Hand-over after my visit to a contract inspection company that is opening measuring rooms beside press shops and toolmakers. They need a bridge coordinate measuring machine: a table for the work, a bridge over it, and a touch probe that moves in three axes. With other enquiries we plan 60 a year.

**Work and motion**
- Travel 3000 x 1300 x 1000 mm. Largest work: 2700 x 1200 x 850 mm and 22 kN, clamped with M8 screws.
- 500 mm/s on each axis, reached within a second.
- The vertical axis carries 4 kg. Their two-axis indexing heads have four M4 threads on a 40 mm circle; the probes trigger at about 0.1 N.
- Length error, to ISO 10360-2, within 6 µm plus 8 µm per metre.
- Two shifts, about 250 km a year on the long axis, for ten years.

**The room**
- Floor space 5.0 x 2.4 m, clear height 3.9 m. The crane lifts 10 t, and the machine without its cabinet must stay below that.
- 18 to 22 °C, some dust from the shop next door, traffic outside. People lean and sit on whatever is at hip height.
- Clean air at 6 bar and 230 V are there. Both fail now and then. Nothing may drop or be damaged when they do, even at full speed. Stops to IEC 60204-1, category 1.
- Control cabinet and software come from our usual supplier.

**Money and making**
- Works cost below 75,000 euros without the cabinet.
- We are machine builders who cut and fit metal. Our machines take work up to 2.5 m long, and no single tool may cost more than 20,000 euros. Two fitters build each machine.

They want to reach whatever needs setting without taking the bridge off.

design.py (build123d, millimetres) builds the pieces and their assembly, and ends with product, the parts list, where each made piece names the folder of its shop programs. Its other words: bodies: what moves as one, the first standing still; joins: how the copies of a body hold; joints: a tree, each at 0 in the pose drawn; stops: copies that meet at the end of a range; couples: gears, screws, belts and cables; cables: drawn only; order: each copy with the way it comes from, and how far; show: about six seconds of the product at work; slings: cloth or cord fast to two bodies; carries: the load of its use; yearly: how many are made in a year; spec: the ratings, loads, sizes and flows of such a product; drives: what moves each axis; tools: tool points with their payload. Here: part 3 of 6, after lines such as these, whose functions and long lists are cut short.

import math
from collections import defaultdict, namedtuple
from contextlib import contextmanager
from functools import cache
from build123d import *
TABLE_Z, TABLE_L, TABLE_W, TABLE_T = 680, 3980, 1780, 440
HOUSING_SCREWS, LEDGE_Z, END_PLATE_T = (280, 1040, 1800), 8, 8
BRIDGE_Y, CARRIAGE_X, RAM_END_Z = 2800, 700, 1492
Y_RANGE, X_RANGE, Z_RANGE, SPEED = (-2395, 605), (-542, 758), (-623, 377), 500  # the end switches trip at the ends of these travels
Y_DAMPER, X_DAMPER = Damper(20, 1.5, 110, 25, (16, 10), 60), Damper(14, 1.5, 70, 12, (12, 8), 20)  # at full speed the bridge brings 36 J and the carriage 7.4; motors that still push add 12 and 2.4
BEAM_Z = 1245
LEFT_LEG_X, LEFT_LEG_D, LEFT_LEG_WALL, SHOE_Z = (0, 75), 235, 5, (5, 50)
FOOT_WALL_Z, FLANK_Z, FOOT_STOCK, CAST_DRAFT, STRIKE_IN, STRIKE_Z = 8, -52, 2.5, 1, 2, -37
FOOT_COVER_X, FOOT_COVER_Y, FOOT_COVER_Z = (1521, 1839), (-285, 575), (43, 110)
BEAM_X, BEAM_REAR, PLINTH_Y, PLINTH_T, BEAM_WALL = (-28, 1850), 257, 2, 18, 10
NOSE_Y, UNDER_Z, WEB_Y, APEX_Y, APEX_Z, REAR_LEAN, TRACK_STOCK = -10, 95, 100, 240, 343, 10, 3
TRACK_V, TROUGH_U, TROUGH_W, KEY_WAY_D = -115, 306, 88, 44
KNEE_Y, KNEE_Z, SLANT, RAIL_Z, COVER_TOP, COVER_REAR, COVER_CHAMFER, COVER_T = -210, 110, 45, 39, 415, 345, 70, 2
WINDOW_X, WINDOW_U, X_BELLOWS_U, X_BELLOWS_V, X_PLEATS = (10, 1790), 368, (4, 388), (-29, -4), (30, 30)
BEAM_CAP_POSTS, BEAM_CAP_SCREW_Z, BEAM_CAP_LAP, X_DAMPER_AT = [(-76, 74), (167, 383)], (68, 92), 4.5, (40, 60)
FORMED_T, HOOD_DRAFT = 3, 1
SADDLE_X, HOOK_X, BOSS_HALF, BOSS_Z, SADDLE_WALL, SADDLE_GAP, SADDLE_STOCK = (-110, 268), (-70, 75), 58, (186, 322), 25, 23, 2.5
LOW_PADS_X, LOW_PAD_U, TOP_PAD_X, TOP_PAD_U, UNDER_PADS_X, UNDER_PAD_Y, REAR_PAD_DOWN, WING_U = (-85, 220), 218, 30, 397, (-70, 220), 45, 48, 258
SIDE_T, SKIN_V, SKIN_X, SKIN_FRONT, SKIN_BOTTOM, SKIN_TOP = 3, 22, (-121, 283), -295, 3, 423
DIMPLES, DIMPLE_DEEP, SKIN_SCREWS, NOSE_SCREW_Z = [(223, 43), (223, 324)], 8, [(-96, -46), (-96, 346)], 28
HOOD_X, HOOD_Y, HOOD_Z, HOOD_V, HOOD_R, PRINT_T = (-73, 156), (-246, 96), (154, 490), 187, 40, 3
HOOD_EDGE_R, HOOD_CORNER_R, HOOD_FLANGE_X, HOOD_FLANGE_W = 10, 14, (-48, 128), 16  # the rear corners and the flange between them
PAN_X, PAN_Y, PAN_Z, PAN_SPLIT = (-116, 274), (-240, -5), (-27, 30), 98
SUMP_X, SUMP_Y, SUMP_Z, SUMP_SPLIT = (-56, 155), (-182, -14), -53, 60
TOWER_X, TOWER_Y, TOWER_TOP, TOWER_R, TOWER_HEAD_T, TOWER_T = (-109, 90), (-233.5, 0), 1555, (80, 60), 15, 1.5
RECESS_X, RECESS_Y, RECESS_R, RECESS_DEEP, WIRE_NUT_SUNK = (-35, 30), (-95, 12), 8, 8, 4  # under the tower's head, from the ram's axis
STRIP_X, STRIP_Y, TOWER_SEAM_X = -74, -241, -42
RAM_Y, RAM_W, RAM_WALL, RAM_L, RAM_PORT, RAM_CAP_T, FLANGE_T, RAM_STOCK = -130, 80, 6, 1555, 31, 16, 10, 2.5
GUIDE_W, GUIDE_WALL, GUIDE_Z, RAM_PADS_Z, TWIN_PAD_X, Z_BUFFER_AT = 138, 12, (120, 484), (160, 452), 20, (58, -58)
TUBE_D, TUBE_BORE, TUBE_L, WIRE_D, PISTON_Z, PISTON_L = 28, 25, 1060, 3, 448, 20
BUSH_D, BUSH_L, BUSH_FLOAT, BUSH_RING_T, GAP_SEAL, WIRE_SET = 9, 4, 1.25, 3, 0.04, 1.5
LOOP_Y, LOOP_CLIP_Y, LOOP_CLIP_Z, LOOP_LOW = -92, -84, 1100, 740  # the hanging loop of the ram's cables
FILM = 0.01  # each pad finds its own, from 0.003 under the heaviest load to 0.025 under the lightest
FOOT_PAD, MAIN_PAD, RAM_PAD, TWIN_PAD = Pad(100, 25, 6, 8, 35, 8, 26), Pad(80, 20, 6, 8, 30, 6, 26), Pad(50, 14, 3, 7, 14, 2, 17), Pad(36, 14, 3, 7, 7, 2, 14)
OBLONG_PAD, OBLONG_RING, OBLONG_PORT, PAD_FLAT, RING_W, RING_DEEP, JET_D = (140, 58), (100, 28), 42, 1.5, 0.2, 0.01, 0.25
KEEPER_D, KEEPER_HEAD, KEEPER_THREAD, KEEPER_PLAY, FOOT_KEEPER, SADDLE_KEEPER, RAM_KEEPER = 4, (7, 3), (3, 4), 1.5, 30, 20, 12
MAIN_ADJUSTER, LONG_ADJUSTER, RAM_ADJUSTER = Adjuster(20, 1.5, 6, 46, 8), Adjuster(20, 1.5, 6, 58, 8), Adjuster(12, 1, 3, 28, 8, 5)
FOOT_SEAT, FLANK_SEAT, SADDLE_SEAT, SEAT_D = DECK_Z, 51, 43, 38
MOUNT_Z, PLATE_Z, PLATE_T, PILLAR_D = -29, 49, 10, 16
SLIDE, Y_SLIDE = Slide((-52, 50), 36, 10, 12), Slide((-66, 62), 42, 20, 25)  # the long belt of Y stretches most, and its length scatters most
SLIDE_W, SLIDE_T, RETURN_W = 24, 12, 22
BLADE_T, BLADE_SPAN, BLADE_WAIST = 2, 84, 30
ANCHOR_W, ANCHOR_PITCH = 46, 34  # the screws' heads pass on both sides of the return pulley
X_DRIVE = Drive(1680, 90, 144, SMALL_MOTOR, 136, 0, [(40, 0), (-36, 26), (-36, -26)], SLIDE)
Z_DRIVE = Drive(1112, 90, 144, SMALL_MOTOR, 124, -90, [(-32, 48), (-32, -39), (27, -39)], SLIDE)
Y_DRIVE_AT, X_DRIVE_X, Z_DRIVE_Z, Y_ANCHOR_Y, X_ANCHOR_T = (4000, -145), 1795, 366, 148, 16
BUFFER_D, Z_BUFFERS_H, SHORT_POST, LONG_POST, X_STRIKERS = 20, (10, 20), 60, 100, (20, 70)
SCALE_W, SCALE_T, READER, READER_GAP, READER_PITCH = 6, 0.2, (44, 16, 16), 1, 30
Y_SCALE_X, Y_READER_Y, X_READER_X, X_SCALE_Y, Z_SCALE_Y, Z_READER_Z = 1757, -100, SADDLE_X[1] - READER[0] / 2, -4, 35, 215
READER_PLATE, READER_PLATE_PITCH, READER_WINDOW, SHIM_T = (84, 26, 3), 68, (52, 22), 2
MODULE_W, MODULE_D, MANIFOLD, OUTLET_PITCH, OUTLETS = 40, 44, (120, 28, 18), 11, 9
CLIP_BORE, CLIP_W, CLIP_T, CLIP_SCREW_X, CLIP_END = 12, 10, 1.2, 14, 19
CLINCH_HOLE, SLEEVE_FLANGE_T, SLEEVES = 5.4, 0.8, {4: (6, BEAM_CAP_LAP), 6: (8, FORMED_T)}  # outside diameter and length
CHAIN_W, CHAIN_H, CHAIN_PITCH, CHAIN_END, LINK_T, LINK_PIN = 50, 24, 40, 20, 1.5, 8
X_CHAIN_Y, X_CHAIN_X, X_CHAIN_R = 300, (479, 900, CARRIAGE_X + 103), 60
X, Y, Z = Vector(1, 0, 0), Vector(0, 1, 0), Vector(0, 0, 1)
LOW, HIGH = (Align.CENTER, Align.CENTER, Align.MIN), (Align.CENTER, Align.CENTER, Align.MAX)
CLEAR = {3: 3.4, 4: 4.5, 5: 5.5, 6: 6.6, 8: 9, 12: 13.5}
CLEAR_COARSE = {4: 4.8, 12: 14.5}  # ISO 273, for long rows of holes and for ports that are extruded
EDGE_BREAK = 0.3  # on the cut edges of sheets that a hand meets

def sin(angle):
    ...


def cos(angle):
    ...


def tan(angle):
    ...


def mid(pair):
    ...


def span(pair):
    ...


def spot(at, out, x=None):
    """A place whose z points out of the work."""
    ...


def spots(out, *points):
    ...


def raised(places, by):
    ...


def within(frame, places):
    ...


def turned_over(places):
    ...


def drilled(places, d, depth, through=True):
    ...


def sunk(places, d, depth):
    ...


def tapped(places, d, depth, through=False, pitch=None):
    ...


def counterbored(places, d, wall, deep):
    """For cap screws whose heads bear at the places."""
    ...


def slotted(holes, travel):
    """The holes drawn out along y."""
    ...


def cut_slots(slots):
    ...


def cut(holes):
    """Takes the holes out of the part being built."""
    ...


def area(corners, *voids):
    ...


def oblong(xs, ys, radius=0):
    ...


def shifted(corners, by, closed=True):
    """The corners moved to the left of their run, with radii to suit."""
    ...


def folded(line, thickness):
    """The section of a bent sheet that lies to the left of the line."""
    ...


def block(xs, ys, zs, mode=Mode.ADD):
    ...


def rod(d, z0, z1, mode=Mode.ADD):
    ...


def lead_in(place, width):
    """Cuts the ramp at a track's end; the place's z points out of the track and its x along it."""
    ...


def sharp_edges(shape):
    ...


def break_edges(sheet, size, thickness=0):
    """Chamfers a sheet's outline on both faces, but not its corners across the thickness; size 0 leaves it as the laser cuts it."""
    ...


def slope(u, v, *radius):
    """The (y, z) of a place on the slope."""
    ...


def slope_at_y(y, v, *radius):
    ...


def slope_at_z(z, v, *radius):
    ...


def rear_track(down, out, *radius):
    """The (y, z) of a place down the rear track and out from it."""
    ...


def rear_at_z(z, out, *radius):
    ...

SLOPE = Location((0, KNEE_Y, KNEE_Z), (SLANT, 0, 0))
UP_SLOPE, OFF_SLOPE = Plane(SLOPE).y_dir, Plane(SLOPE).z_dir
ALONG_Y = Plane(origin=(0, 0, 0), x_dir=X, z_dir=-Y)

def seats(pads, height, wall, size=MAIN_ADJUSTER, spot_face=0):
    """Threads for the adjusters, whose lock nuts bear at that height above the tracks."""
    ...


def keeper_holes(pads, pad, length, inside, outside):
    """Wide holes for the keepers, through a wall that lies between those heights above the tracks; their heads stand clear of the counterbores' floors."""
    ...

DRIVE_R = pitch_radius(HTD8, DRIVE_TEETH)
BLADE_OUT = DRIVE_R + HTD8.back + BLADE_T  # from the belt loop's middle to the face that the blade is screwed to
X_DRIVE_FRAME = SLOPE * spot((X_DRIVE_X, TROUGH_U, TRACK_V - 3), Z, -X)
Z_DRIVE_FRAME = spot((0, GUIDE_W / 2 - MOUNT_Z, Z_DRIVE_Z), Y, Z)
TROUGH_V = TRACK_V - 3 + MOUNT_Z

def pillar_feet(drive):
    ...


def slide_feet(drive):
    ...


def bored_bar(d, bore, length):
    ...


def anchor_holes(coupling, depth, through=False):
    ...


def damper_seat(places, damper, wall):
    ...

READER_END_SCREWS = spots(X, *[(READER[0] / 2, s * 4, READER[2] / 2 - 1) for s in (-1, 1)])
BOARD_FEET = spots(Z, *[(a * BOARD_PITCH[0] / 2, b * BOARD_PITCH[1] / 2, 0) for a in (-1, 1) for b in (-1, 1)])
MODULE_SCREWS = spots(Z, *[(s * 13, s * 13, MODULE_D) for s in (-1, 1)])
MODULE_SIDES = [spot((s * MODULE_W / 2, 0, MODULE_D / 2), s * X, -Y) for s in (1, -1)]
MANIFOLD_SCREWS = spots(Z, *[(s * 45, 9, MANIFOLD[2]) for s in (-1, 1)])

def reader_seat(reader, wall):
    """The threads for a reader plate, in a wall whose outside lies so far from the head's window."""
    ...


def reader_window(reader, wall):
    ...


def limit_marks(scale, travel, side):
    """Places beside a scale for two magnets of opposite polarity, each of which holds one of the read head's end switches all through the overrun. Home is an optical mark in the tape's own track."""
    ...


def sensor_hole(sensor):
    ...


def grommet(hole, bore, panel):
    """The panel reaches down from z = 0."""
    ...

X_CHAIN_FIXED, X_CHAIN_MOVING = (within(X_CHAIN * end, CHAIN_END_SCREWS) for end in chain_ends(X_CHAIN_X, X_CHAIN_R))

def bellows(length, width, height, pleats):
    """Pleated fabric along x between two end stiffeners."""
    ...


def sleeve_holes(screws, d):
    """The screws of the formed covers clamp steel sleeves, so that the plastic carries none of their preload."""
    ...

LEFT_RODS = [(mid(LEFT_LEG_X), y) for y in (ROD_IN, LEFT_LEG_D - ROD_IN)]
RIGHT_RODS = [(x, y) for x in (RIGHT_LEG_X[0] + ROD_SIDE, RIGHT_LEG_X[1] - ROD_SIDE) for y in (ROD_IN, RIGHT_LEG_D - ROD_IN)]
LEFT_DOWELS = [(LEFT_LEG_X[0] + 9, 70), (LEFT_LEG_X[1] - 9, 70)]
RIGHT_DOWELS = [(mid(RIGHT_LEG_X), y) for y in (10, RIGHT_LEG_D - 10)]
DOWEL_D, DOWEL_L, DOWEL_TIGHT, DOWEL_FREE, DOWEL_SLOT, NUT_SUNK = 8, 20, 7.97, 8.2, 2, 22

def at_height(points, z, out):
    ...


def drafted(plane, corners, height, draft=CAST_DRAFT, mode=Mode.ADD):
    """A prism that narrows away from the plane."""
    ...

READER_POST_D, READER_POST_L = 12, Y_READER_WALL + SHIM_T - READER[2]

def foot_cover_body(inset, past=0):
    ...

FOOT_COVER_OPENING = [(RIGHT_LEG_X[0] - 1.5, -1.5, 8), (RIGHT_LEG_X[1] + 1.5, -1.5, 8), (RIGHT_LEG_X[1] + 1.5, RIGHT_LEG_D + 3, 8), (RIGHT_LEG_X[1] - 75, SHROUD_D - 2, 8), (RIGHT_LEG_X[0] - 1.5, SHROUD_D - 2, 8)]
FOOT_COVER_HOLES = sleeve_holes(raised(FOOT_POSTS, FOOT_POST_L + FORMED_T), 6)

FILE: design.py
def make_foot_cover():
    with BuildPart() as part:
        add(foot_cover_body(0))
        add(foot_cover_body(FORMED_T, 1), mode=Mode.SUBTRACT)
        with BuildSketch(Plane.XY.offset(FOOT_COVER_Z[1] + 1)):
            add(area(FOOT_COVER_OPENING))
        extrude(amount=-10, mode=Mode.SUBTRACT)
        cut(FOOT_COVER_HOLES)
    return part.part


# ---------------------------------------------------------------- bridge: beam and its covers
TROUGH = (TROUGH_U - TROUGH_W / 2, TROUGH_U + TROUGH_W / 2)
REAR_TRACK_L = (BEAM_REAR - APEX_Y) / sin(REAR_LEAN)


def beam_section(stock=0):
    """A hollow triangle on a plinth, with stock on its four tracks and its underside."""
    front, w = TRACK_V + stock, BEAM_WALL
    outside = [(PLINTH_Y, -stock), (BEAM_REAR, -stock), rear_track(REAR_TRACK_L - stock / tan(REAR_LEAN), stock), rear_at_z(APEX_Z, stock), slope_at_z(APEX_Z, front), slope(TROUGH[1], front),
               slope(TROUGH[1], TROUGH_V, 2), slope(TROUGH[0], TROUGH_V, 2), slope(TROUGH[0], front), slope_at_y(NOSE_Y, front), (NOSE_Y, UNDER_Z - stock), (WEB_Y - 12, UNDER_Z - stock),
               (WEB_Y - 12, UNDER_Z + 2), (WEB_Y, UNDER_Z + 2, 2), (WEB_Y, PLINTH_T, 5), (PLINTH_Y, PLINTH_T, 2)]
    tie = slope(TROUGH_U, TROUGH_V - w)  # a web ties the trough to the rear wall
    lower = [(WEB_Y + w, PLINTH_T, 8), (BEAM_REAR - w, PLINTH_T, 8), (BEAM_REAR - w, tie[1] - 4, 8), slope_at_z(tie[1] - 4, TROUGH_V - w, 6), slope(TROUGH[0] - w, TROUGH_V - w, 6), slope(TROUGH[0] - w, TRACK_V - w, 4),
             slope_at_y(NOSE_Y + 18, TRACK_V - w, 6), (NOSE_Y + 18, UNDER_Z + w + 1, 8), (WEB_Y + w, UNDER_Z + w + 1, 8)]
    upper = [slope_at_z(tie[1] + 4, TROUGH_V - w, 2), (BEAM_REAR - w, tie[1] + 4, 8), (BEAM_REAR - w, rear_track(REAR_TRACK_L, -w)[1]), rear_at_z(APEX_Z - PLINTH_T, -w, 8), slope_at_z(APEX_Z - PLINTH_T, TRACK_V - w, 8),
             slope(TROUGH[1] + w, TRACK_V - w, 4), slope(TROUGH[1] + w, TROUGH_V - w, 6)]
    return area(outside, lower, upper)


def beam_ends(points, out=0):
    """Places on the left and on the right end."""
    return [spots(side * X, *[(x + side * out, y, z) for y, z in points]) for x, side in zip(BEAM_X, (-1, 1))]


BEAM_PORTS = [(55, PLINTH_T / 2), (190, PLINTH_T / 2), (NOSE_Y + 9, UNDER_Z + 20), (210, APEX_Z - PLINTH_T / 2)]
FRONT_RAIL_PORTS, TOP_RAIL_PORTS = [(KNEE_Y + 12, RAIL_Z + 11), (KNEE_Y + 11, RAIL_Z + 46)], [slope(402, -15), slope(422, -14)]
X_TRAY_SCREWS = spots(Y, *[(x, BEAM_REAR + COVER_T, 32) for x in (60, 620, 1180, 1740)])
TOP_COVER_SCREWS = spots(Z, *[(x, 126, COVER_TOP) for x in (60, 620, 1180, 1740)])
REAR_COVER_SCREWS = spots(Y, *[(x, COVER_REAR, 290) for x in (60, 620, 1180, 1740)])
# The board and its leads lie below the chain's moving run.
X_BOARD, BEAM_MANIFOLD = spot((1540, BEAM_REAR, 80), Y, -X), spot((1826, BEAM_REAR, 130), Y, Z)
BALANCE_UNITS = [spot((x, BEAM_REAR, 150), Y, -X) for x in (1740, 1740 - MODULE_W)]
BALANCE_IN, BALANCE_OUT = BALANCE_UNITS[0] * MODULE_SIDES[1], BALANCE_UNITS[1] * MODULE_SIDES[0]
LEFT_WAY, REAR_WAY = spot((mid(LEFT_LEG_X), LEFT_LEG_D / 2 + OBLONG_PORT, 0), -Z), spot((1775, BEAM_REAR, 86), Y)
X_SCALE, X_SENSOR = spot((CARRIAGE_X + X_READER_X + mid(X_RANGE), X_SCALE_Y, UNDER_Z), -Z, X), spot((1680, BEAM_REAR, 100), Y, -X)
X_MARKS = limit_marks(X_SCALE, X_RANGE, -1)
KEY_WAYS = [(CARRIAGE_X + x, UNDER_PAD_Y) for x in UNDER_PADS_X]  # through the plinth, for key and socket to the adjusters under the carriage
BEAM_LEAD_INS = [(SLOPE * spot((BEAM_X[0], TROUGH_U, TRACK_V), Z, X), 340), (spot((BEAM_X[0], *rear_track(REAR_PAD_DOWN, 0)), (0, cos(REAR_LEAN), sin(REAR_LEAN)), X), 150),
                 (spot((BEAM_X[0], mid((NOSE_Y, WEB_Y - 12)), UNDER_Z), -Z, X), WEB_Y - NOSE_Y - 10)]
REAR_WALL_TAPS = [p for unit in BALANCE_UNITS for p in within(unit, raised(MODULE_SCREWS, -MODULE_D))] + within(BEAM_MANIFOLD, raised(MANIFOLD_SCREWS, -MANIFOLD[2]))
BEAM_DOWEL_HOLE = drilled(at_height(RIGHT_DOWELS[:1], 0, -Z), DOWEL_FREE, 11, False)  # the right leg's front dowel locates the beam; the rear one lies in a slot and only sets its direction
BEAM_DOWEL_SLOT = slotted(drilled(at_height(RIGHT_DOWELS[1:], 0, -Z), DOWEL_FREE, 11, False), DOWEL_SLOT)
BEAM_HOLES = (tapped(at_height(LEFT_RODS + RIGHT_RODS, 0, -Z), 12, PLINTH_T, True) + drilled(at_height(LEFT_DOWELS, 0, -Z), DOWEL_FREE, 11, False) + drilled([LEFT_WAY], 16, PLINTH_T) + drilled([REAR_WAY], 12, BEAM_WALL)
              + tapped(sum(beam_ends(BEAM_PORTS), []), 6, 15) + tapped(within(X_DRIVE_FRAME, pillar_feet(X_DRIVE) + slide_feet(X_DRIVE)), 6, BEAM_WALL + 4)
              + tapped(REAR_WALL_TAPS + raised(X_TRAY_SCREWS, -COVER_T), 4, BEAM_WALL, True) + tapped(within(X_BOARD, BOARD_FEET), 3, BEAM_WALL, True) + sensor_hole(X_SENSOR))

def make_beam():
    with BuildPart() as part:
        extrude(Plane.YZ.offset(BEAM_X[0]) * beam_section(), amount=span(BEAM_X), dir=X)
        for track, width in BEAM_LEAD_INS:
            lead_in(track, width)
        cut(BEAM_HOLES + BEAM_DOWEL_HOLE + drilled(at_height(KEY_WAYS, 0, -Z), KEY_WAY_D, PLINTH_T))
        cut_slots(BEAM_DOWEL_SLOT)
    return part.part


DRIVE_NOTCH_U, DRIVE_NOTCH_V = (168, 338), -73


def end_plate_holes(right):
    def outside(points):
        return beam_ends(points, END_PLATE_T)[right]
    return (drilled(outside(BEAM_PORTS), CLEAR[6], END_PLATE_T) + drilled(outside(FRONT_RAIL_PORTS + TOP_RAIL_PORTS), CLEAR[5], END_PLATE_T) + tapped(outside(BEAM_CAP_POSTS), 6, END_PLATE_T, True)
            + damper_seat(outside([X_DAMPER_AT]), X_DAMPER, END_PLATE_T))


def beam_end_plate(right, edge):
    notch = [slope(DRIVE_NOTCH_U[1], -1, 2), slope(DRIVE_NOTCH_U[1], DRIVE_NOTCH_V, 6), slope(DRIVE_NOTCH_U[0], DRIVE_NOTCH_V, 6), slope(DRIVE_NOTCH_U[0], -1, 2)] if right else []
    outline = [(KNEE_Y + 1, RAIL_Z + 1, 6), (PLINTH_Y, RAIL_Z + 1, 4), (PLINTH_Y, 0, 2), (BEAM_REAR, 0, 2), (BEAM_REAR, COVER_TOP - 1, 20), slope_at_z(COVER_TOP - 1, -1, 10), *notch, slope_at_y(KNEE_Y + 1, -1, 10)]
    with BuildPart() as part:
        with BuildSketch(Plane.YZ.offset(BEAM_X[right])):
            add(area(outline))
        extrude(amount=END_PLATE_T if right else -END_PLATE_T)
        break_edges(part.part, edge)
        cut(end_plate_holes(right))
    return part.part


def make_left_end_plate(edge=EDGE_BREAK):
    return beam_end_plate(False, edge)


def make_right_end_plate(edge=EDGE_BREAK):
    return beam_end_plate(True, edge)


SEAT_V = X_BELLOWS_V[0] - 1
FRONT_RAIL_SECTION = area([(KNEE_Y, RAIL_Z, 6), (KNEE_Y + 24, RAIL_Z, 2), slope_at_y(KNEE_Y + 24, SEAT_V - 3, 2), slope(16, SEAT_V - 3, 1), slope(16, SEAT_V, 1), slope(2, SEAT_V), slope(2, 0, 0.5), slope(0, 0, 1)],
                          oblong((KNEE_Y + 6, KNEE_Y + 19), (RAIL_Z + 18, RAIL_Z + 38), 3))
TOP_RAIL_SECTION = area([slope(WINDOW_U, 0, 1), slope(WINDOW_U, -3, 1), slope(X_BELLOWS_U[1] + 2, -3), slope(X_BELLOWS_U[1] + 2, SEAT_V), slope(WINDOW_U + 8, SEAT_V, 1), slope(WINDOW_U + 8, SEAT_V - 3, 1), slope(398, SEAT_V - 3, 6),
                         (118, COVER_TOP - 8, 3), (136, COVER_TOP - 8, 1), (136, COVER_TOP - COVER_T), (112, COVER_TOP - COVER_T), (112, COVER_TOP), slope_at_z(COVER_TOP, 0, 6)])
CAP_SCREWS = [spots(-Y, *[(x, KNEE_Y, z) for z in BEAM_CAP_SCREW_Z]) for x in (WINDOW_X[0] - 9, WINDOW_X[1] + 9)]
FRONT_RAIL_HOLES = tapped(sum(beam_ends(FRONT_RAIL_PORTS), []), 5, 12) + tapped([c[0] for c in CAP_SCREWS], 4, 6, True) + tapped([c[1] for c in CAP_SCREWS], 4, 7)
TOP_RAIL_HOLES = tapped(sum(beam_ends(TOP_RAIL_PORTS), []), 5, 12) + tapped(raised(TOP_COVER_SCREWS, -COVER_T), 4, 6, True)


def make_front_rail():
    with BuildPart() as part:
        extrude(Plane.YZ.offset(BEAM_X[0]) * FRONT_RAIL_SECTION, amount=span(BEAM_X), dir=X)
        cut(FRONT_RAIL_HOLES)
    return part.part


def make_top_rail():
    with BuildPart() as part:
        extrude(Plane.YZ.offset(BEAM_X[0]) * TOP_RAIL_SECTION, amount=span(BEAM_X), dir=X)
        cut(TOP_RAIL_HOLES)
    return part.part


TOP_COVER_HOLES = drilled(TOP_COVER_SCREWS + REAR_COVER_SCREWS, CLEAR_COARSE[4], COVER_T)


def make_top_cover(edge=EDGE_BREAK):
    line = [(COVER_REAR, 278), (COVER_REAR, COVER_TOP - COVER_CHAMFER, 2 * COVER_T), (COVER_REAR - COVER_CHAMFER, COVER_TOP, 2 * COVER_T), (113, COVER_TOP)]
    with BuildPart() as part:
        extrude(Plane.YZ.offset(WINDOW_X[0] - 15) * folded(line, COVER_T), amount=span(WINDOW_X) + 30, dir=X)
        break_edges(part.part, edge, COVER_T)
        cut(TOP_COVER_HOLES)
    return part.part


TRAY_WAY, TRAY_WAY_D = spot((1625, 296, 0), -Z), 60
X_TRAY_KEY_WAYS = drilled([spot((p.position.X, COVER_REAR, p.position.Z), Y) for p in X_TRAY_SCREWS], 12, 2 * COVER_T)
X_TRAY_HOLES = (drilled(X_TRAY_SCREWS, CLEAR[4], COVER_T) + drilled(raised(REAR_COVER_SCREWS, -COVER_T), CLINCH_HOLE, COVER_T)
                + drilled(raised(X_CHAIN_FIXED, COVER_T), CLEAR[4], COVER_T) + drilled([TRAY_WAY], TRAY_WAY_D, COVER_T))


def make_chain_tray(edge=EDGE_BREAK):
    line = [(BEAM_REAR, 46), (BEAM_REAR, 0, 2 * COVER_T), (COVER_REAR - COVER_T, 0, 2 * COVER_T), (COVER_REAR - COVER_T, 302)]
    with BuildPart() as part:
        extrude(Plane.YZ.offset(WINDOW_X[0] + 1) * folded(line, COVER_T), amount=span(WINDOW_X) - 2, dir=X)
        cut(X_TRAY_KEY_WAYS)
        break_edges(part.part, edge, COVER_T)
        cut(X_TRAY_HOLES)
    return part.part


def make_tray_grommet():
    return grommet(TRAY_WAY_D, TRAY_WAY_D - 8, COVER_T)


BEAM_CAP_DEPTHS = [abs(end - rim) + END_PLATE_T + SHORT_POST + FORMED_T for end, rim in zip(BEAM_X, WINDOW_X)]
BEAM_CAP_NOTCH_Y, DISH_AT, DISH_D, DISH_DEEP = (PLINTH_Y - 2, BEAM_REAR + 2), (145, 270), 176, 1.5


def beam_cap_body(depth, inset, past=0):
    """A right-hand cap's form from its rim at x = 0, inset from its outside and run on past its rim."""
    draft, corner, front = 1, depth - 68, KNEE_Y - BEAM_CAP_LAP
    rim = shifted([(KNEE_Y - 30, RAIL_Z), (COVER_REAR, RAIL_Z, 6), (COVER_REAR, COVER_TOP - COVER_CHAMFER, 6), (COVER_REAR - COVER_CHAMFER, COVER_TOP, 6), slope_at_z(COVER_TOP, 0, 8), slope_at_y(KNEE_Y - 30, 0)], -BEAM_CAP_LAP)
    a, b, c = Vector(depth, 150, RAIL_Z), Vector(depth, COVER_REAR, 320), Vector(depth - 85, COVER_REAR, RAIL_Z)
    facet = (b - a).cross(a - c).normalized()
    facet *= math.copysign(1, facet.X)
    with BuildPart() as form:
        drafted(Plane.YZ.offset(-past), shifted(rim, inset - past * tan(draft)), depth + past + 1, draft)
        with BuildSketch():  # the round front corner
            add(area(shifted([(-40, front - 40 * tan(draft)), (depth, front + depth * tan(draft), corner), (depth, 400), (-40, 400)], inset)))
        extrude(amount=500, mode=Mode.INTERSECT)
        split(bisect_by=Plane(a - facet * inset, z_dir=facet), keep=Keep.BOTTOM)
        fillet([e for e in sharp_edges(form.part) if e.center().X > 1], 6.5 - inset)
        with Locations(spot((depth - inset, *DISH_AT), X)):
            Cone(DISH_D / 2 - 6, DISH_D / 2, DISH_DEEP, align=HIGH, mode=Mode.SUBTRACT)
    return form.part


def beam_cap_holes(depth):
    return sleeve_holes(spots(X, *[(depth, y, z) for y, z in BEAM_CAP_POSTS]), 6) + sleeve_holes(within(Pos(-WINDOW_X[1], 0, 0), raised(CAP_SCREWS[1], BEAM_CAP_LAP)), 4)


def beam_cap_notch(depth):
    """Where the beam passes through the cap's floor."""
    return oblong((-20, depth - SHORT_POST - FORMED_T + 7), BEAM_CAP_NOTCH_Y, 6.5)


def beam_cap(depth):
    with BuildPart() as part:
        add(beam_cap_body(depth, 0))
        add(beam_cap_body(depth, FORMED_T, 1), mode=Mode.SUBTRACT)
        with BuildSketch():
            add(area(beam_cap_notch(depth)))
        extrude(amount=RAIL_Z + 5, mode=Mode.SUBTRACT)
        cut(beam_cap_holes(depth))
    return part.part


def make_right_beam_cap():
    return beam_cap(BEAM_CAP_DEPTHS[1])


def make_left_beam_cap():
    with BuildPart() as part:
        add(mirror(beam_cap(BEAM_CAP_DEPTHS[0]), Plane.YZ, mode=Mode.PRIVATE))
    return part.part


X_BELLOWS_ENDS = [(BEAM_X[0], CARRIAGE_X + SADDLE_X[0] - SIDE_T), (CARRIAGE_X + SADDLE_X[1] + SIDE_T, BEAM_X[1])]


def make_left_x_bellows():
    return bellows(span(X_BELLOWS_ENDS[0]), span(X_BELLOWS_U), span(X_BELLOWS_V), X_PLEATS[0])


def make_right_x_bellows():
    return bellows(span(X_BELLOWS_ENDS[1]), span(X_BELLOWS_U), span(X_BELLOWS_V), X_PLEATS[1])


# ---------------------------------------------------------------- carriage
def to_carriage(places):
    return within(Pos(-CARRIAGE_X, 0, 0), places)


def saddle_ends(points, xs=SADDLE_X, out=0):
    return [spots(side * X, *[(x + side * out, y, z) for y, z in points]) for x, side in zip(xs, (-1, 1))]


FRONT_PADS = raised([SLOPE * spot((x, u, TRACK_V), Z, port) for x, u, port in ((LOW_PADS_X[0], LOW_PAD_U, X), (LOW_PADS_X[1], LOW_PAD_U, -X), (TOP_PAD_X, TOP_PAD_U, X))], FILM)
UNDER_PADS = raised([spot((x, UNDER_PAD_Y, UNDER_Z), -Z, port) for x, port in zip(UNDER_PADS_X, (X, -X))], FILM)
REAR_PAD = spot((TOP_PAD_X, *rear_track(REAR_PAD_DOWN, FILM)), (0, cos(REAR_LEAN), sin(REAR_LEAN)), X)
SADDLE_IN, SADDLE_OUT, GUIDE_REAR = TRACK_V + SADDLE_GAP, TRACK_V + SADDLE_GAP + SADDLE_WALL, RAM_Y + GUIDE_W / 2
JAW_Z, CHIN_Y, HOOK_Z = (UNDER_Z - SADDLE_GAP - SADDLE_WALL, UNDER_Z - SADDLE_GAP), (NOSE_Y - 35, NOSE_Y - 12), (APEX_Z + 17, APEX_Z + 40)
GUIDE_BOLTS = spots(-Y, *[(s * 40, GUIDE_W / 2 - GUIDE_WALL, z) for s in (-1, 1) for z in (BOSS_Z[0] + 28, BOSS_Z[1] - 22)])
SIDE_SCREWS = [(mid(CHIN_Y), 70), (mid(CHIN_Y), 150), slope(238, mid((SADDLE_IN, SADDLE_OUT)))]
ANCHOR_SCREWS = saddle_ends([slope(u, mid((SADDLE_IN, SADDLE_OUT))) for u in (TROUGH_U + 12, TROUGH_U + 32)], HOOK_X, X_ANCHOR_T)[1]
BRACKET_SCREWS = saddle_ends([rear_track(down, SADDLE_GAP + SADDLE_WALL / 2) for down in (15, 60)], HOOK_X, SIDE_T)[1]
X_COUPLING = SLOPE * spot((HOOK_X[1] + X_ANCHOR_T / 2 + BLADE_SPAN, TROUGH_U + DRIVE_R, TRACK_V - 3), -Z, -X)
CHIN_WAY, WING_WAY = spot((120, CHIN_Y[0], JAW_Z[1] + 14), -Y), SLOPE * spot((120, LOW_PAD_U, SADDLE_OUT), Z)


@cache
def saddle_casting():
    """A hook round the beam with a wide jaw and a boss for the ram guide, with its machining stock; it parts at x = 0."""
    inner, outer, tip = SADDLE_GAP, SADDLE_GAP + SADDLE_WALL, REAR_PAD_DOWN + 30
    hook = [(UNDER_PAD_Y + 30, JAW_Z[0], 7), (UNDER_PAD_Y + 30, JAW_Z[1], 7), (CHIN_Y[1], JAW_Z[1], 5), slope_at_y(CHIN_Y[1], SADDLE_IN, 5), slope_at_z(HOOK_Z[0], SADDLE_IN, 8), rear_at_z(HOOK_Z[0], inner, 10), rear_track(tip, inner, 7),
            rear_track(tip, outer, 7), rear_at_z(HOOK_Z[1], outer, 30), slope_at_z(HOOK_Z[1], SADDLE_OUT, 30), slope_at_y(CHIN_Y[0], SADDLE_OUT, 25), (CHIN_Y[0], JAW_Z[0], 14)]
    front, root = GUIDE_REAR - SADDLE_STOCK, SADDLE_OUT - 8
    boss = [(front, BOSS_Z[0], 3), slope_at_z(BOSS_Z[0], root), slope_at_z(BOSS_Z[0] + 12, root), (GUIDE_REAR + 24, BOSS_Z[0] + 33, 6), (GUIDE_REAR + 24, BOSS_Z[1] - 26, 6), slope(262, root), slope(282, root), (GUIDE_REAR + 24, BOSS_Z[1], 12), (front, BOSS_Z[1], 3)]
    with BuildPart() as casting:
        for end, side in zip(SADDLE_X, HOOK_X):
            way = math.copysign(1, end)
            with BuildPart(mode=Mode.PRIVATE) as half:
                drafted(Plane.YZ, hook, end + way * SADDLE_STOCK)
                beyond = [slope(WING_U, 0), slope(WING_U, -300), slope(700, -300), slope(700, 0)]
                drafted(Plane.YZ.offset(end + way * 10), shifted(beyond, -(abs(end - side) + 10) * tan(CAST_DRAFT)), side - end - way * 10, mode=Mode.SUBTRACT)
                drafted(Plane.YZ, boss, way * BOSS_HALF)
            add(half.part)
    return casting.part


SADDLE_HOLES = (seats(FRONT_PADS + UNDER_PADS + [REAR_PAD], SADDLE_SEAT, SADDLE_SEAT - SADDLE_GAP, spot_face=7) + tapped(within(Pos(0, RAM_Y, 0), raised(GUIDE_BOLTS, -GUIDE_WALL)), 8, 16) + drilled([CHIN_WAY, WING_WAY], 14, SADDLE_WALL)
                + tapped(sum(saddle_ends(SIDE_SCREWS), []) + raised(ANCHOR_SCREWS, -X_ANCHOR_T) + raised(BRACKET_SCREWS, -SIDE_T), 5, 11) + tapped(sum(saddle_ends([X_DAMPER_AT]), []), 6, 11)
                + keeper_holes(FRONT_PADS + UNDER_PADS + [REAR_PAD], MAIN_PAD, SADDLE_KEEPER, SADDLE_GAP, SADDLE_GAP + SADDLE_WALL + 1))


def make_saddle():
    with BuildPart() as part:
        add(saddle_casting())
        block(SADDLE_X, (GUIDE_REAR, 400), (0, 450), Mode.INTERSECT)
        cut(SADDLE_HOLES)
    return part.part


ANCHOR_U = TROUGH_U + BLADE_OUT
ANCHOR_OUTLINE = [slope(ANCHOR_U, TRACK_V - 3 - ANCHOR_W / 2), slope(ANCHOR_U + 12, TRACK_V - 3 - ANCHOR_W / 2), slope(ANCHOR_U + 12, SADDLE_OUT - 2, 4), slope(TROUGH_U + 3, SADDLE_OUT - 2, 4), slope(TROUGH_U + 3, SADDLE_IN + 2, 4),
                  slope(ANCHOR_U, SADDLE_IN + 2, 4.5)]
X_ANCHOR_HOLES = drilled(ANCHOR_SCREWS, CLEAR[5], X_ANCHOR_T) + anchor_holes(X_COUPLING, 12, True)


def make_belt_anchor():
    with BuildPart() as part:
        with BuildSketch(Plane.YZ.offset(HOOK_X[1])):
            add(area(ANCHOR_OUTLINE))
        extrude(amount=X_ANCHOR_T)
        cut(X_ANCHOR_HOLES)
    return part.part


CHAIN_BRACKET_HOLES = drilled(BRACKET_SCREWS, CLEAR[5], SIDE_T) + drilled(to_carriage(raised(X_CHAIN_MOVING, SIDE_T)), CLEAR[4], SIDE_T)


def make_chain_bracket():
    low = X_CHAIN_MOVING[0].position.Z
    with BuildPart() as part:
        extrude(ALONG_Y.offset(-268) * folded([(HOOK_X[1], APEX_Z + 8), (HOOK_X[1], low, 2 * SIDE_T), (HOOK_X[1] + 42, low)], SIDE_T), amount=X_CHAIN_Y + CHAIN_W / 2 - 268, dir=Y)
        cut(CHAIN_BRACKET_HOLES)
    return part.part


X_READER = spot((X_READER_X, X_SCALE_Y, UNDER_Z - READER_GAP), -Z, X)
Z_BOARD, CARRIAGE_MANIFOLD = spot((SADDLE_X[1], -74, 130), -X, Z), spot((SADDLE_X[1], -138, 80), -X, -Z)
PAN_SCREWS = saddle_ends([(-150, -9), (-50, -9)], PAN_X)
SKIN_SCREW_PLACES = [within(SLOPE, at_height(SKIN_SCREWS, SKIN_V, Z)), within(SLOPE, at_height(DIMPLES, SKIN_V - DIMPLE_DEEP, Z))]


def side_plate_nuts(right):
    """Where the screws of pan, cover and manifold enter the plate."""
    return raised(PAN_SCREWS[right], -PRINT_T) + raised(SKIN_SCREW_PLACES[right], -FORMED_T) + within(CARRIAGE_MANIFOLD, raised(MANIFOLD_SCREWS, -MANIFOLD[2])) * right


def side_plate_holes(right):
    holes = drilled(saddle_ends(SIDE_SCREWS, out=SIDE_T)[right], CLEAR[5], SIDE_T) + drilled(side_plate_nuts(right), CLINCH_HOLE, SIDE_T)
    if right:
        holes += tapped(within(Z_BOARD, BOARD_FEET), 3, SIDE_T, True)
        holes += drilled(within(X_READER, raised(READER_END_SCREWS, SIDE_T)), 4, SIDE_T)  # wide, to set the read head's gap
    return holes


def side_plate(right):
    """Ends a bellows and carries the covers on its flange."""
    side, x, top = (1, SADDLE_X[1], SKIN_V - DIMPLE_DEEP - FORMED_T) if right else (-1, SADDLE_X[0], SKIN_V - FORMED_T)
    start, end, flange, bend = (8, WINDOW_U - 6, 62, 2 * SIDE_T) if right else (-58, WINDOW_U - 6, 30, 2 * SIDE_T)
    nose = [] if right else [slope(start, 3, 2), slope(8, 3, 2)]
    tab = [(NOSE_Y - 4, UNDER_Z - 18, 2), (X_SCALE_Y + 10, UNDER_Z - 18, 2), (X_SCALE_Y + 10, UNDER_Z - 3, 2), (NOSE_Y - 4, UNDER_Z - 3, 2)] if right else []
    outline = [slope(start, top - bend), *nose, slope(8, -27, 2), slope(20, -27, 2), slope(20, -36), (slope(20, -36)[0], -20, 5), (NOSE_Y - 4, -20, 5), *tab, (NOSE_Y - 4, 140, 3), (CHIN_Y[1] - 2, 150, 3), slope_at_y(CHIN_Y[1] - 2, SADDLE_IN + 1, 3),
               slope(end, SADDLE_IN + 1, 5), slope(end, top - bend)]
    line = [(x + side * SIDE_T, top - bend - 1), (x + side * SIDE_T, top, bend), (x - side * flange, top)]
    with BuildPart() as part:
        with BuildSketch(Plane.YZ.offset(x)):
            add(area(outline))
        extrude(amount=side * SIDE_T)
        extrude(Plane(SLOPE * ALONG_Y.offset(-start).location) * folded(line[::side], SIDE_T), amount=end - start, dir=UP_SLOPE)
        cut(side_plate_holes(right))
    return part.part


def make_left_side_plate():
    return side_plate(False)


def make_right_side_plate():
    return side_plate(True)


# The ram guide's frame lies on the ram's axis, at the height of the beam's underside.
def ram_pads(out, across=0, levels=RAM_PADS_Z):
    return [spot(out * (RAM_W / 2 + FILM) + X * across + Z * z, out, Z if z == RAM_PADS_Z[0] else -Z) for z in levels]


RAM_FIXED_PADS, RAM_SPRUNG_PADS = ram_pads(-X) + ram_pads(Y, levels=RAM_PADS_Z[1:]), ram_pads(X) + ram_pads(-Y)
RAM_TWIN_PADS = [ram_pads(Y, s * TWIN_PAD_X, RAM_PADS_Z[:1])[0] for s in (-1, 1)]
GUIDE_SEAT, HALF_GUIDE = (GUIDE_W - RAM_W) / 2 - FILM, (-GUIDE_W / 2, GUIDE_W / 2)
GUIDE_SECTION = area(oblong(HALF_GUIDE, HALF_GUIDE, 5), shifted(oblong(HALF_GUIDE, HALF_GUIDE, 10 + GUIDE_WALL), GUIDE_WALL))
Z_READER, Z_READER_WALL = spot((-RAM_W / 2 - READER_GAP, Z_SCALE_Y, Z_READER_Z), -X, -Z), (GUIDE_W - RAM_W) / 2 - READER_GAP
SHORT_READER_POST_L = Z_READER_WALL + SHIM_T - READER[2]
GUIDE_MANIFOLD, GUIDE_WINDOW = spot((GUIDE_W / 2, -48, 260), X, Z), (28, 112)
RIB_Y, RIB_WALL = 48, 6
SPINE_BOLTS = spots(-X, *[(-GUIDE_W / 2 - RIB_WALL, y, z) for y, z in ((-RIB_Y, 215), (-RIB_Y, 465), (RIB_Y, 310), (RIB_Y, 465))])
Z_LOW_STOP = spot((*Z_BUFFER_AT, GUIDE_Z[1]), Z)
GUIDE_HOLES = (seats(RAM_FIXED_PADS + RAM_SPRUNG_PADS + RAM_TWIN_PADS, GUIDE_SEAT, GUIDE_WALL, RAM_ADJUSTER) + drilled(turned_over(raised(GUIDE_BOLTS, -GUIDE_WALL)), CLEAR[8], GUIDE_WALL)
               + drilled(raised(GUIDE_BOLTS, GUIDE_W - GUIDE_WALL), 14, GUIDE_WALL + 1) + tapped(raised(SPINE_BOLTS, -RIB_WALL) + within(Z_DRIVE_FRAME, pillar_feet(Z_DRIVE)), 6, GUIDE_WALL + 2, True) + tapped([Z_LOW_STOP], 6, 11)
               + reader_seat(Z_READER, Z_READER_WALL) + tapped(within(GUIDE_MANIFOLD, raised(MANIFOLD_SCREWS, -MANIFOLD[2])), 4, 9)
               + [hole for pads, pad in ((RAM_FIXED_PADS + RAM_SPRUNG_PADS, RAM_PAD), (RAM_TWIN_PADS, TWIN_PAD)) for hole in keeper_holes(pads, pad, RAM_KEEPER, GUIDE_SEAT - GUIDE_WALL, GUIDE_SEAT)])


def make_ram_guide():
    with BuildPart() as part:
        extrude(Plane.XY.offset(GUIDE_Z[0]) * GUIDE_SECTION, amount=span(GUIDE_Z), dir=Z)
        with BuildSketch(Plane.YZ.offset(GUIDE_W / 2)):  # window for the hoses
            with Locations((0, GUIDE_MANIFOLD.position.Z)):
                RectangleRounded(*GUIDE_WINDOW, 8)
        extrude(amount=-GUIDE_WALL, mode=Mode.SUBTRACT)
        extrude(reader_window(Z_READER, Z_READER_WALL), amount=GUIDE_WALL + 1, dir=X, mode=Mode.SUBTRACT)
        cut(GUIDE_HOLES)
    return part.part


def make_short_reader_post():
    return bored_bar(READER_POST_D, CLEAR[3], SHORT_READER_POST_L)


# ---------------------------------------------------------------- tower
HEAD_UNDER, SPINE_V, WEB_X = TOWER_TOP - TOWER_HEAD_T, SKIN_V + 2, TOWER_X[0] + 4
SPINE_PORTS = [(TOWER_X[0] + 9, y) for y in (STRIP_Y + 10, RAM_Y, TOWER_Y[1] - 12)]
TOWER_SCREWS = spots(Y, *[(-57, TOWER_Y[1], z) for z in range(560, 1500, 310)])
TOWER_CLIPS = [spot((SPINE_PORTS[1][0] + 7, RAM_Y - CLIP_SCREW_X, z), X, Y) for z in range(600, 1200, 280)]
LOOP_CLIP = spot((WEB_X, RAM_Y + LOOP_CLIP_Y, LOOP_CLIP_Z), X, Y)
RETURN_BRACKET_T, RETURN_BRACKET_Z = 15, (Z_DRIVE_Z + Z_DRIVE.span - SLIDE.ends[1], HEAD_UNDER)
TOWER_HEAD_SCREWS = at_height(SPINE_PORTS, TOWER_TOP - 7, Z)
RETURN_BRACKET_SCREWS = at_height([(s * 8, GUIDE_REAR - RETURN_BRACKET_T / 2) for s in (-1, 1)], TOWER_TOP - 7, Z)
WIRE_NUT, Z_HIGH_STOP = spot((0, RAM_Y, TOWER_TOP - WIRE_NUT_SUNK), Z), spot((Z_BUFFER_AT[0], RAM_Y + Z_BUFFER_AT[1], HEAD_UNDER), -Z)


@cache
def spine_section():
    """The strip that shows on the left, with a slot for the cover's edge and two box ribs that bolt to the ram guide."""
    front, rear = TOWER_Y[0], TOWER_Y[1] - TOWER_T
    with BuildSketch(mode=Mode.PRIVATE) as section:
        add(area([(TOWER_X[0], rear, 4), (TOWER_X[0], STRIP_Y, 4), (STRIP_X, STRIP_Y, 2), (STRIP_X + 2, front + 0.5, 3), (STRIP_X + 18, front - 2.5, 20), (TOWER_SEAM_X, front - 2.5, 0.5), (TOWER_SEAM_X, front - 0.3), (TOWER_SEAM_X - 5, front - 0.3), (TOWER_SEAM_X - 5, front + 1.9),
                  (TOWER_SEAM_X, front + 1.9), (TOWER_SEAM_X, front + 4.2, 0.5), (STRIP_X - 4, front + 4.2, 3), (STRIP_X - 4, STRIP_Y + 4, 2), (WEB_X, STRIP_Y + 4), (WEB_X, rear - 4), (-49, rear - 4, 1), (-49, rear, 1)]))
        for y in (RAM_Y - RIB_Y, RAM_Y + RIB_Y):
            add(area(oblong((WEB_X - 1, -GUIDE_W / 2), (y - 10, y + 10), 1)))
            add(area(oblong((WEB_X, -GUIDE_W / 2 - RIB_WALL), (y - 6.5, y + 6.5), 0.5)), mode=Mode.SUBTRACT)
        with Locations(*SPINE_PORTS):
            RectangleRounded(14, 14, 4)
    return section.sketch.face()


SPINE_HOLES = (drilled(within(Pos(0, RAM_Y, 0), raised(SPINE_BOLTS, -GUIDE_W / 2 - RIB_WALL - TOWER_X[0])), 11, 4) + drilled(within(Pos(0, RAM_Y, 0), SPINE_BOLTS), CLEAR[6], RIB_WALL)
               + tapped(at_height(SPINE_PORTS, HEAD_UNDER, Z), 6, 15) + tapped(raised(TOWER_SCREWS, -TOWER_T), 4, 4, True) + tapped([clip * Pos(CLIP_SCREW_X, 0) for clip in TOWER_CLIPS], 4, 7)
               + tapped([LOOP_CLIP * Pos(CLIP_SCREW_X, 0)], 4, 4, True) + drilled([spot((TOWER_X[0], RAM_Y, RAM_PADS_Z[1]), -X)], 25, 17))  # the last takes a socket to the ram's upper adjuster


def make_tower_spine():
    with BuildPart() as part:
        extrude(spine_section(), amount=HEAD_UNDER, dir=Z)
        split(bisect_by=Plane(SLOPE).offset(SPINE_V), keep=Keep.TOP)
        cut(SPINE_HOLES)
        chamfer([wire.edge() for wire in part.faces().sort_by(Axis.X)[0].inner_wires()], EDGE_BREAK)
    return part.part


TOWER_OUTLINE = [(TOWER_X[0], STRIP_Y, 4), (STRIP_X, STRIP_Y, 3), (STRIP_X + 7, TOWER_Y[0], 8), (TOWER_X[1], TOWER_Y[0], TOWER_R[0]), (TOWER_X[1], TOWER_Y[1], TOWER_R[1]), (TOWER_X[0], TOWER_Y[1], 4)]
TOWER_HEAD_HOLES = (counterbored(TOWER_HEAD_SCREWS + RETURN_BRACKET_SCREWS, 6, TOWER_HEAD_T - 7, 7) + sunk(raised([WIRE_NUT], WIRE_NUT_SUNK), 14, WIRE_NUT_SUNK)
                    + drilled([WIRE_NUT], WIRE_D + 2 * WIRE_SET, TOWER_HEAD_T - RECESS_DEEP - WIRE_NUT_SUNK)
                    + tapped([Z_HIGH_STOP], 6, TOWER_HEAD_T, True) + drilled([spot((0, GUIDE_REAR + SLIDE_T / 2 + 1, TOWER_TOP), Z)], 5, TOWER_HEAD_T))
RECESS = Pos(0, RAM_Y, HEAD_UNDER) * area(oblong(RECESS_X, RECESS_Y, RECESS_R))  # takes the elbow, hose and cable on the ram's cap while the upper buffer gives


def make_tower_head():
    with BuildPart() as part:
        with BuildSketch(Plane.XY.offset(HEAD_UNDER)):
            add(area(TOWER_OUTLINE))
        extrude(amount=TOWER_HEAD_T)
        extrude(RECESS, amount=RECESS_DEEP, dir=Z, mode=Mode.SUBTRACT)
        cut(TOWER_HEAD_HOLES)
    return part.part


RETURN_BRACKET_HOLES = tapped(raised(RETURN_BRACKET_SCREWS, 7 - TOWER_HEAD_T), 6, 14) + tapped(within(Pos(0, RAM_Y, 0) * Z_DRIVE_FRAME, slide_feet(Z_DRIVE)), 6, RETURN_BRACKET_T, True)


def make_return_bracket():
    with BuildPart() as part:
        block((-RETURN_BRACKET_T, RETURN_BRACKET_T), (GUIDE_REAR - RETURN_BRACKET_T, GUIDE_REAR), RETURN_BRACKET_Z)
        cut(RETURN_BRACKET_HOLES)
    return part.part


TOWER_COVER_HOLES = drilled(TOWER_SCREWS, CLEAR[4], TOWER_T)


def make_tower_cover(edge=EDGE_BREAK):
    line = [(TOWER_SEAM_X - 4, TOWER_Y[0]), (TOWER_X[1], TOWER_Y[0], TOWER_R[0]), (TOWER_X[1], TOWER_Y[1], TOWER_R[1]), (HOOD_X[0] + 4, TOWER_Y[1])]
    low, step = slope_at_y(TOWER_Y[0], HOOD_V)[1] - 8, TOWER_Y[0] + TOWER_R[0] + 6
    with BuildPart() as part:
        extrude(Plane.XY.offset(low) * folded(line, TOWER_T), amount=HEAD_UNDER - 0.5 - low, dir=Z)
        with BuildSketch(Plane.YZ):  # its foot steps up over the drive, inside the hood
            add(area([(step, low - 1), (10, low - 1), (10, HOOD_Z[1] - 10), (step + 50, HOOD_Z[1] - 10), (step, low + 70)]))
        extrude(amount=200, both=True, mode=Mode.SUBTRACT)
        break_edges(part.part, edge, TOWER_T)
        cut(TOWER_COVER_HOLES)
    return part.part


# ---------------------------------------------------------------- carriage covers
SKIN_RIM_V, SKIN_TRIM_U = -62, (-132, 503.5)


def skin_body(inset, past=0):
    """The carriage cover's form, which is drawn square to the slope."""
    draft, floor, knee = 1, -140, slope(0, SKIN_V)

    def grow(y):
        return (knee[1] - floor + y - knee[0]) * tan(draft)

    front = SKIN_FRONT - (SKIN_BOTTOM - floor) * tan(draft)
    plan = [(SKIN_X[0] - grow(front), front, 25), (SKIN_X[1] + grow(front), front, 75), (SKIN_X[1] + grow(300), 300), (SKIN_X[0] - grow(300), 300)]
    side = shifted([(-400, floor - 20), (400, floor - 20), (400, SKIN_TOP), slope_at_z(SKIN_TOP, SKIN_V, 20), slope_at_y(-400, SKIN_V)], inset)
    with BuildPart() as form:
        drafted(Plane.XY.offset(floor), shifted(plan, inset), 600, draft)
        with BuildSketch(Plane.YZ):
            add(area(side))
        extrude(amount=400, both=True, mode=Mode.INTERSECT)
        split(bisect_by=Plane(SLOPE).offset(SKIN_RIM_V - past), keep=Keep.TOP)
        heights = {e: (SLOPE.inverse() * Pos(e.center())).position.Z for e in form.edges()}
        fillet([e for e, v in heights.items() if abs(v - SKIN_V + inset) < 3 and not (e.length > 300 and e.center().Z > 400) or e.center().Z > 410 and abs(e.tangent_at().Y) > 0.99], 7 - inset)
        with BuildPart(mode=Mode.PRIVATE) as step:  # the hood's front stands on this
            drafted(Plane.XY.offset(90), shifted([(HOOD_X[0] - 17, HOOD_Y[0] - 2, 8), (HOOD_X[1] + 2, HOOD_Y[0] - 2, HOOD_R), (HOOD_X[1] + 2, -170), (HOOD_X[0] - 17, -170)], inset), HOOD_Z[0] - inset - 90, 2)
            fillet(step.edges().group_by(Axis.Z)[-1], 4.5 - inset)
        add(step.part)
        with BuildPart(mode=Mode.PRIVATE) as dimple:
            with BuildSketch(Plane.XZ):
                add(area([(0, -DIMPLE_DEEP), (8 + inset / 2, -DIMPLE_DEEP, 3 + inset), (14 + inset / 2, 0, 5 - inset), (19, 0), (19, 1), (0, 1)]))
            revolve(axis=Axis.Z)
        with Locations(*within(SLOPE, at_height(DIMPLES, SKIN_V - inset, Z))):
            add(dimple.part, mode=Mode.SUBTRACT)
    return form.part

# Seen square to the slope; it is open to the left, so that the cover leaves the tower sideways
SKIN_OPENING = [(SKIN_X[0] - 30, -34), (HOOD_X[0] + 4, -34, 8.5), (HOOD_X[0] + 4, 9), (HOOD_X[1] - 9, 9, 34), (HOOD_X[1] - 9, 404, 12), (HOOD_X[0] + 5, 404, 8.5), (HOOD_X[0] + 5, 328), (SKIN_X[0] - 30, 328)]
# What the sides lose to clear the beam's cover
SKIN_CLEARANCE = [(SKIN_FRONT - 30, SKIN_BOTTOM), (KNEE_Y - 6, SKIN_BOTTOM), slope_at_y(KNEE_Y - 6, 4, 12), slope_at_z(COVER_TOP + 3.5, 4, 12), (260, COVER_TOP + 3.5), (260, -160), (SKIN_FRONT - 30, -160)]
HOOD_SCREWS = spots(Z, *[(x, HOOD_Y[1] + 9, SKIN_TOP + FORMED_T) for x in (-30, 110)])
NOSE_SCREW = spot((0, SKIN_FRONT + (NOSE_SCREW_Z - SKIN_BOTTOM) * tan(1), NOSE_SCREW_Z), (0, -cos(1), sin(1)))
SKIN_SIDE = Plane(SLOPE.inverse() * Plane.YZ.location)
HOOD_INSERTS, HOOD_INSERT_D = raised(HOOD_SCREWS, -FORMED_T), 6
SKIN_HOLES = [hole for places, d in ((sum(SKIN_SCREW_PLACES, []), CLEAR[4]), ([NOSE_SCREW], 4), (HOOD_INSERTS, HOOD_INSERT_D)) for hole in drilled(within(SLOPE.inverse(), places), d, FORMED_T)]


def make_carriage_cover():
    """It lies in the slope's frame."""
    with BuildPart() as part:
        with Locations(SLOPE.inverse()):
            add(skin_body(0))
            add(skin_body(FORMED_T, 1), mode=Mode.SUBTRACT)
        with BuildSketch():
            add(area(SKIN_OPENING))
        extrude(amount=100, mode=Mode.SUBTRACT)
        block((-400, 400), SKIN_TRIM_U, (-100, 100), Mode.INTERSECT)
        with BuildSketch(SKIN_SIDE):
            add(area(SKIN_CLEARANCE))
        extrude(amount=400, both=True, mode=Mode.SUBTRACT)
        cut(SKIN_HOLES)
    return part.part


def make_flanged_insert():
    with BuildPart() as part:
        rod(HOOD_INSERT_D, -FORMED_T, 0)
        rod(HOOD_INSERT_D + 3, -FORMED_T - 1, -FORMED_T)
        rod(4, -FORMED_T - 1, 0, Mode.SUBTRACT)
    return part.part


HOOD_SEAT = [(HOOD_Y[0] - 80, HOOD_Z[0] + 1), slope_at_z(HOOD_Z[0] + 1, SKIN_V), slope_at_z(SKIN_TOP, SKIN_V), (200, SKIN_TOP), (200, 0), (HOOD_Y[0] - 80, 0)]
HOOD_HOLES = drilled(HOOD_SCREWS, CLEAR[4], FORMED_T)
# The opening for the tower; it is open to the left, where the tower stands out of the hood
HOOD_GAP_X, HOOD_GAP_Y, HOOD_GAP_R = (STRIP_X + 10, TOWER_X[1] + 2), (TOWER_Y[0] - 4, TOWER_Y[1] + 3), (TOWER_R[0] + 4, TOWER_R[1] + 3)
HOOD_OPENING = [(HOOD_X[0] - 30, HOOD_Y[0] - 30), (HOOD_GAP_X[0], HOOD_Y[0] - 30), (HOOD_GAP_X[0], HOOD_GAP_Y[0]),
                *[(HOOD_GAP_X[1], y, r) for y, r in zip(HOOD_GAP_Y, HOOD_GAP_R)], (HOOD_X[0] - 30, HOOD_GAP_Y[1])]


def hood_body(inset):
    """The hood's form, with a step at its rear that gives the flange for its screws."""
    (front, rear), (low, high) = HOOD_Y, HOOD_Z
    plan = [(HOOD_X[0] - 1, front - 1, HOOD_CORNER_R), (HOOD_X[1] + 2, front - 1, HOOD_R), (HOOD_X[1] + 2, rear + 4, HOOD_CORNER_R), (HOOD_X[0] - 1, rear + 4, HOOD_CORNER_R)]
    with BuildPart() as form:
        drafted(Plane.XY.offset(low - 20), shifted(plan, inset), high, HOOD_DRAFT)
        with BuildSketch(Plane.YZ):
            add(area(shifted([(front - 20, 0), (rear + 20, 0), (rear + 20, high - 47), (rear - 27, high, 20), slope_at_z(high, HOOD_V, 30), slope_at_y(front - 20, HOOD_V)], inset)))
        extrude(amount=200, both=True, mode=Mode.INTERSECT)
        fillet([e for e in sharp_edges(form.part) if e.center().Z > low], HOOD_EDGE_R - inset)
        with BuildPart(mode=Mode.PRIVATE) as step:
            drafted(Plane.XY.offset(SKIN_TOP - 30), shifted(oblong(HOOD_FLANGE_X, (rear - 30, rear + 40), 8), inset), 30 + FORMED_T - inset, 3)
            fillet(step.edges().group_by(Axis.Z)[-1], 6 - inset)
        add(step.part)
    return form.part


def make_hood():
    with BuildPart() as part:
        add(hood_body(0))
        add(hood_body(FORMED_T), mode=Mode.SUBTRACT)
        with BuildSketch(Plane.YZ):
            add(area(HOOD_SEAT))
        extrude(amount=200, both=True, mode=Mode.SUBTRACT)
        split(bisect_by=ALONG_Y.offset(-HOOD_Y[1] - HOOD_FLANGE_W), keep=Keep.TOP)
        with BuildSketch():
            add(area(HOOD_OPENING))
        extrude(amount=HOOD_Z[1] + 1, mode=Mode.SUBTRACT)
        cut(HOOD_HOLES)
    return part.part


def pan_body(inset):
    with BuildPart() as form:
        with BuildSketch(Plane.XY.offset(PAN_Z[0] + inset)):
            add(area(shifted(oblong(PAN_X, PAN_Y, 8), inset)))
        extrude(amount=span(PAN_Z))
        with BuildSketch(Plane.XY.offset(SUMP_Z + inset)):
            add(area(shifted(oblong(SUMP_X, SUMP_Y, 8), inset)))
        extrude(amount=PAN_Z[0] - SUMP_Z)
    return form.part


def pan_half(right):
    joint = [(PAN_SPLIT, 100), (PAN_SPLIT, PAN_Z[0]), (SUMP_SPLIT, PAN_Z[0]), (SUMP_SPLIT, -100)]
    with BuildPart() as part:
        add(pan_body(0))
        add(pan_body(PRINT_T), mode=Mode.SUBTRACT)
        with BuildSketch(Plane.XY.offset(SKIN_BOTTOM + 5)):  # closes the cover's nose from below
            add(area([(PAN_X[0] + 4, PAN_Y[0] + 2), (PAN_X[0] + 4, SKIN_FRONT + 5, 20), (PAN_X[1] - 40, SKIN_FRONT + 5, 60), (PAN_X[1] - 2, SKIN_FRONT + 43, 25), (PAN_X[1] - 2, PAN_Y[0] + 2)]))
        extrude(amount=PRINT_T)
        with Locations(NOSE_SCREW * Pos(0, 0, -FORMED_T - 0.1)):
            Box(12, 12, 14, align=HIGH)
        block((-6, 6), (SKIN_FRONT + 6, SKIN_FRONT + 17), (SKIN_BOTTOM + 6, NOSE_SCREW_Z))
        with Locations((0, RAM_Y, SUMP_Z)):
            Box(RAM_W + 5, RAM_W + 5, 20, mode=Mode.SUBTRACT)
        with BuildSketch(ALONG_Y):
            add(area([*shifted(joint, 0.6 if right else -0.6, closed=False), (400 if right else -400, -100), (400 if right else -400, 100)]))
        extrude(amount=400, both=True, mode=Mode.INTERSECT)
        cut(drilled(PAN_SCREWS[right], CLEAR[4], PRINT_T) + ([] if right else drilled(raised([NOSE_SCREW], -FORMED_T), 2.7, 12)))
    return part.part


def make_left_pan():
    return pan_half(False)


def make_right_pan():
    return pan_half(True)


# ---------------------------------------------------------------- ram and balance. The ram's frame lies on its lower end.
RAM_CORNERS = [(a * RAM_PORT, b * RAM_PORT) for a in (-1, 1) for b in (-1, 1)]
RAM_BASE = RAM_END_Z - TABLE_Z - BEAM_Z  # the ram's end in the guide's frame
Z_SCALE = spot((-RAM_W / 2, Z_SCALE_Y, Z_READER_Z - RAM_BASE - mid(Z_RANGE)), -X, Z)
Z_COUPLING = spot((DRIVE_R, GUIDE_W / 2 - MOUNT_Z, RAM_L + RAM_CAP_T / 2 - BLADE_SPAN), Y, Z)
Z_MARKS, Z_SENSOR = limit_marks(Z_SCALE, Z_RANGE, -1), spot((22, 8, RAM_L + RAM_CAP_T), Z, -Y)
RAM_HOLES = tapped(at_height(RAM_CORNERS, 0, -Z) + at_height(RAM_CORNERS, RAM_L, Z), 5, 14)


def ram_section(stock=0):
    half, room = RAM_W / 2 + stock, (RAM_WALL - RAM_W / 2, RAM_W / 2 - RAM_WALL)
    with BuildSketch(mode=Mode.PRIVATE) as section:
        edge = 1 + 2 * stock
        Polygon(*[(a * x, b * y) for a, b in ((1, 1), (-1, 1), (-1, -1), (1, -1)) for x, y in ((half, half - edge), (half - edge, half))[::a * b]], align=None)
        add(area(oblong(room, room)), mode=Mode.SUBTRACT)
        with Locations(*RAM_CORNERS):  # beads for the end screws
            Circle(6.5)
    return section.sketch.face()


def make_ram():
    with BuildPart() as part:
        extrude(ram_section(), amount=RAM_L, dir=Z)
        for way in (X, Y, -X, -Y):
            lead_in(spot(way * RAM_W / 2, way, Z), RAM_W + 2)
        cut(RAM_HOLES)
    return part.part


CAP_TAIL_Y = Z_COUPLING.position.Y + ANCHOR_W / 2
RAM_CAP_OUTLINE = [(-RAM_W / 2, -RAM_W / 2, 5), (BLADE_OUT, -RAM_W / 2, 7), (BLADE_OUT, LOOP_Y + 6, 3), (BLADE_OUT + 15, LOOP_Y + 6, 6), (Z_BUFFER_AT[0] + 9, Z_BUFFER_AT[1] - 9, 8), (Z_BUFFER_AT[0] + 9, Z_BUFFER_AT[1] + 9, 8),
                   (BLADE_OUT + 15, -24, 10), (BLADE_OUT + 15, CAP_TAIL_Y, 5), (BLADE_OUT, CAP_TAIL_Y), (BLADE_OUT, RAM_W / 2, 7), (-RAM_W / 2, RAM_W / 2, 5)]
RAM_CAP_SCREWS, CAP_WAY = at_height(RAM_CORNERS, RAM_L + RAM_CAP_T - 6, Z), spot((-25, -14, RAM_L + RAM_CAP_T), Z)
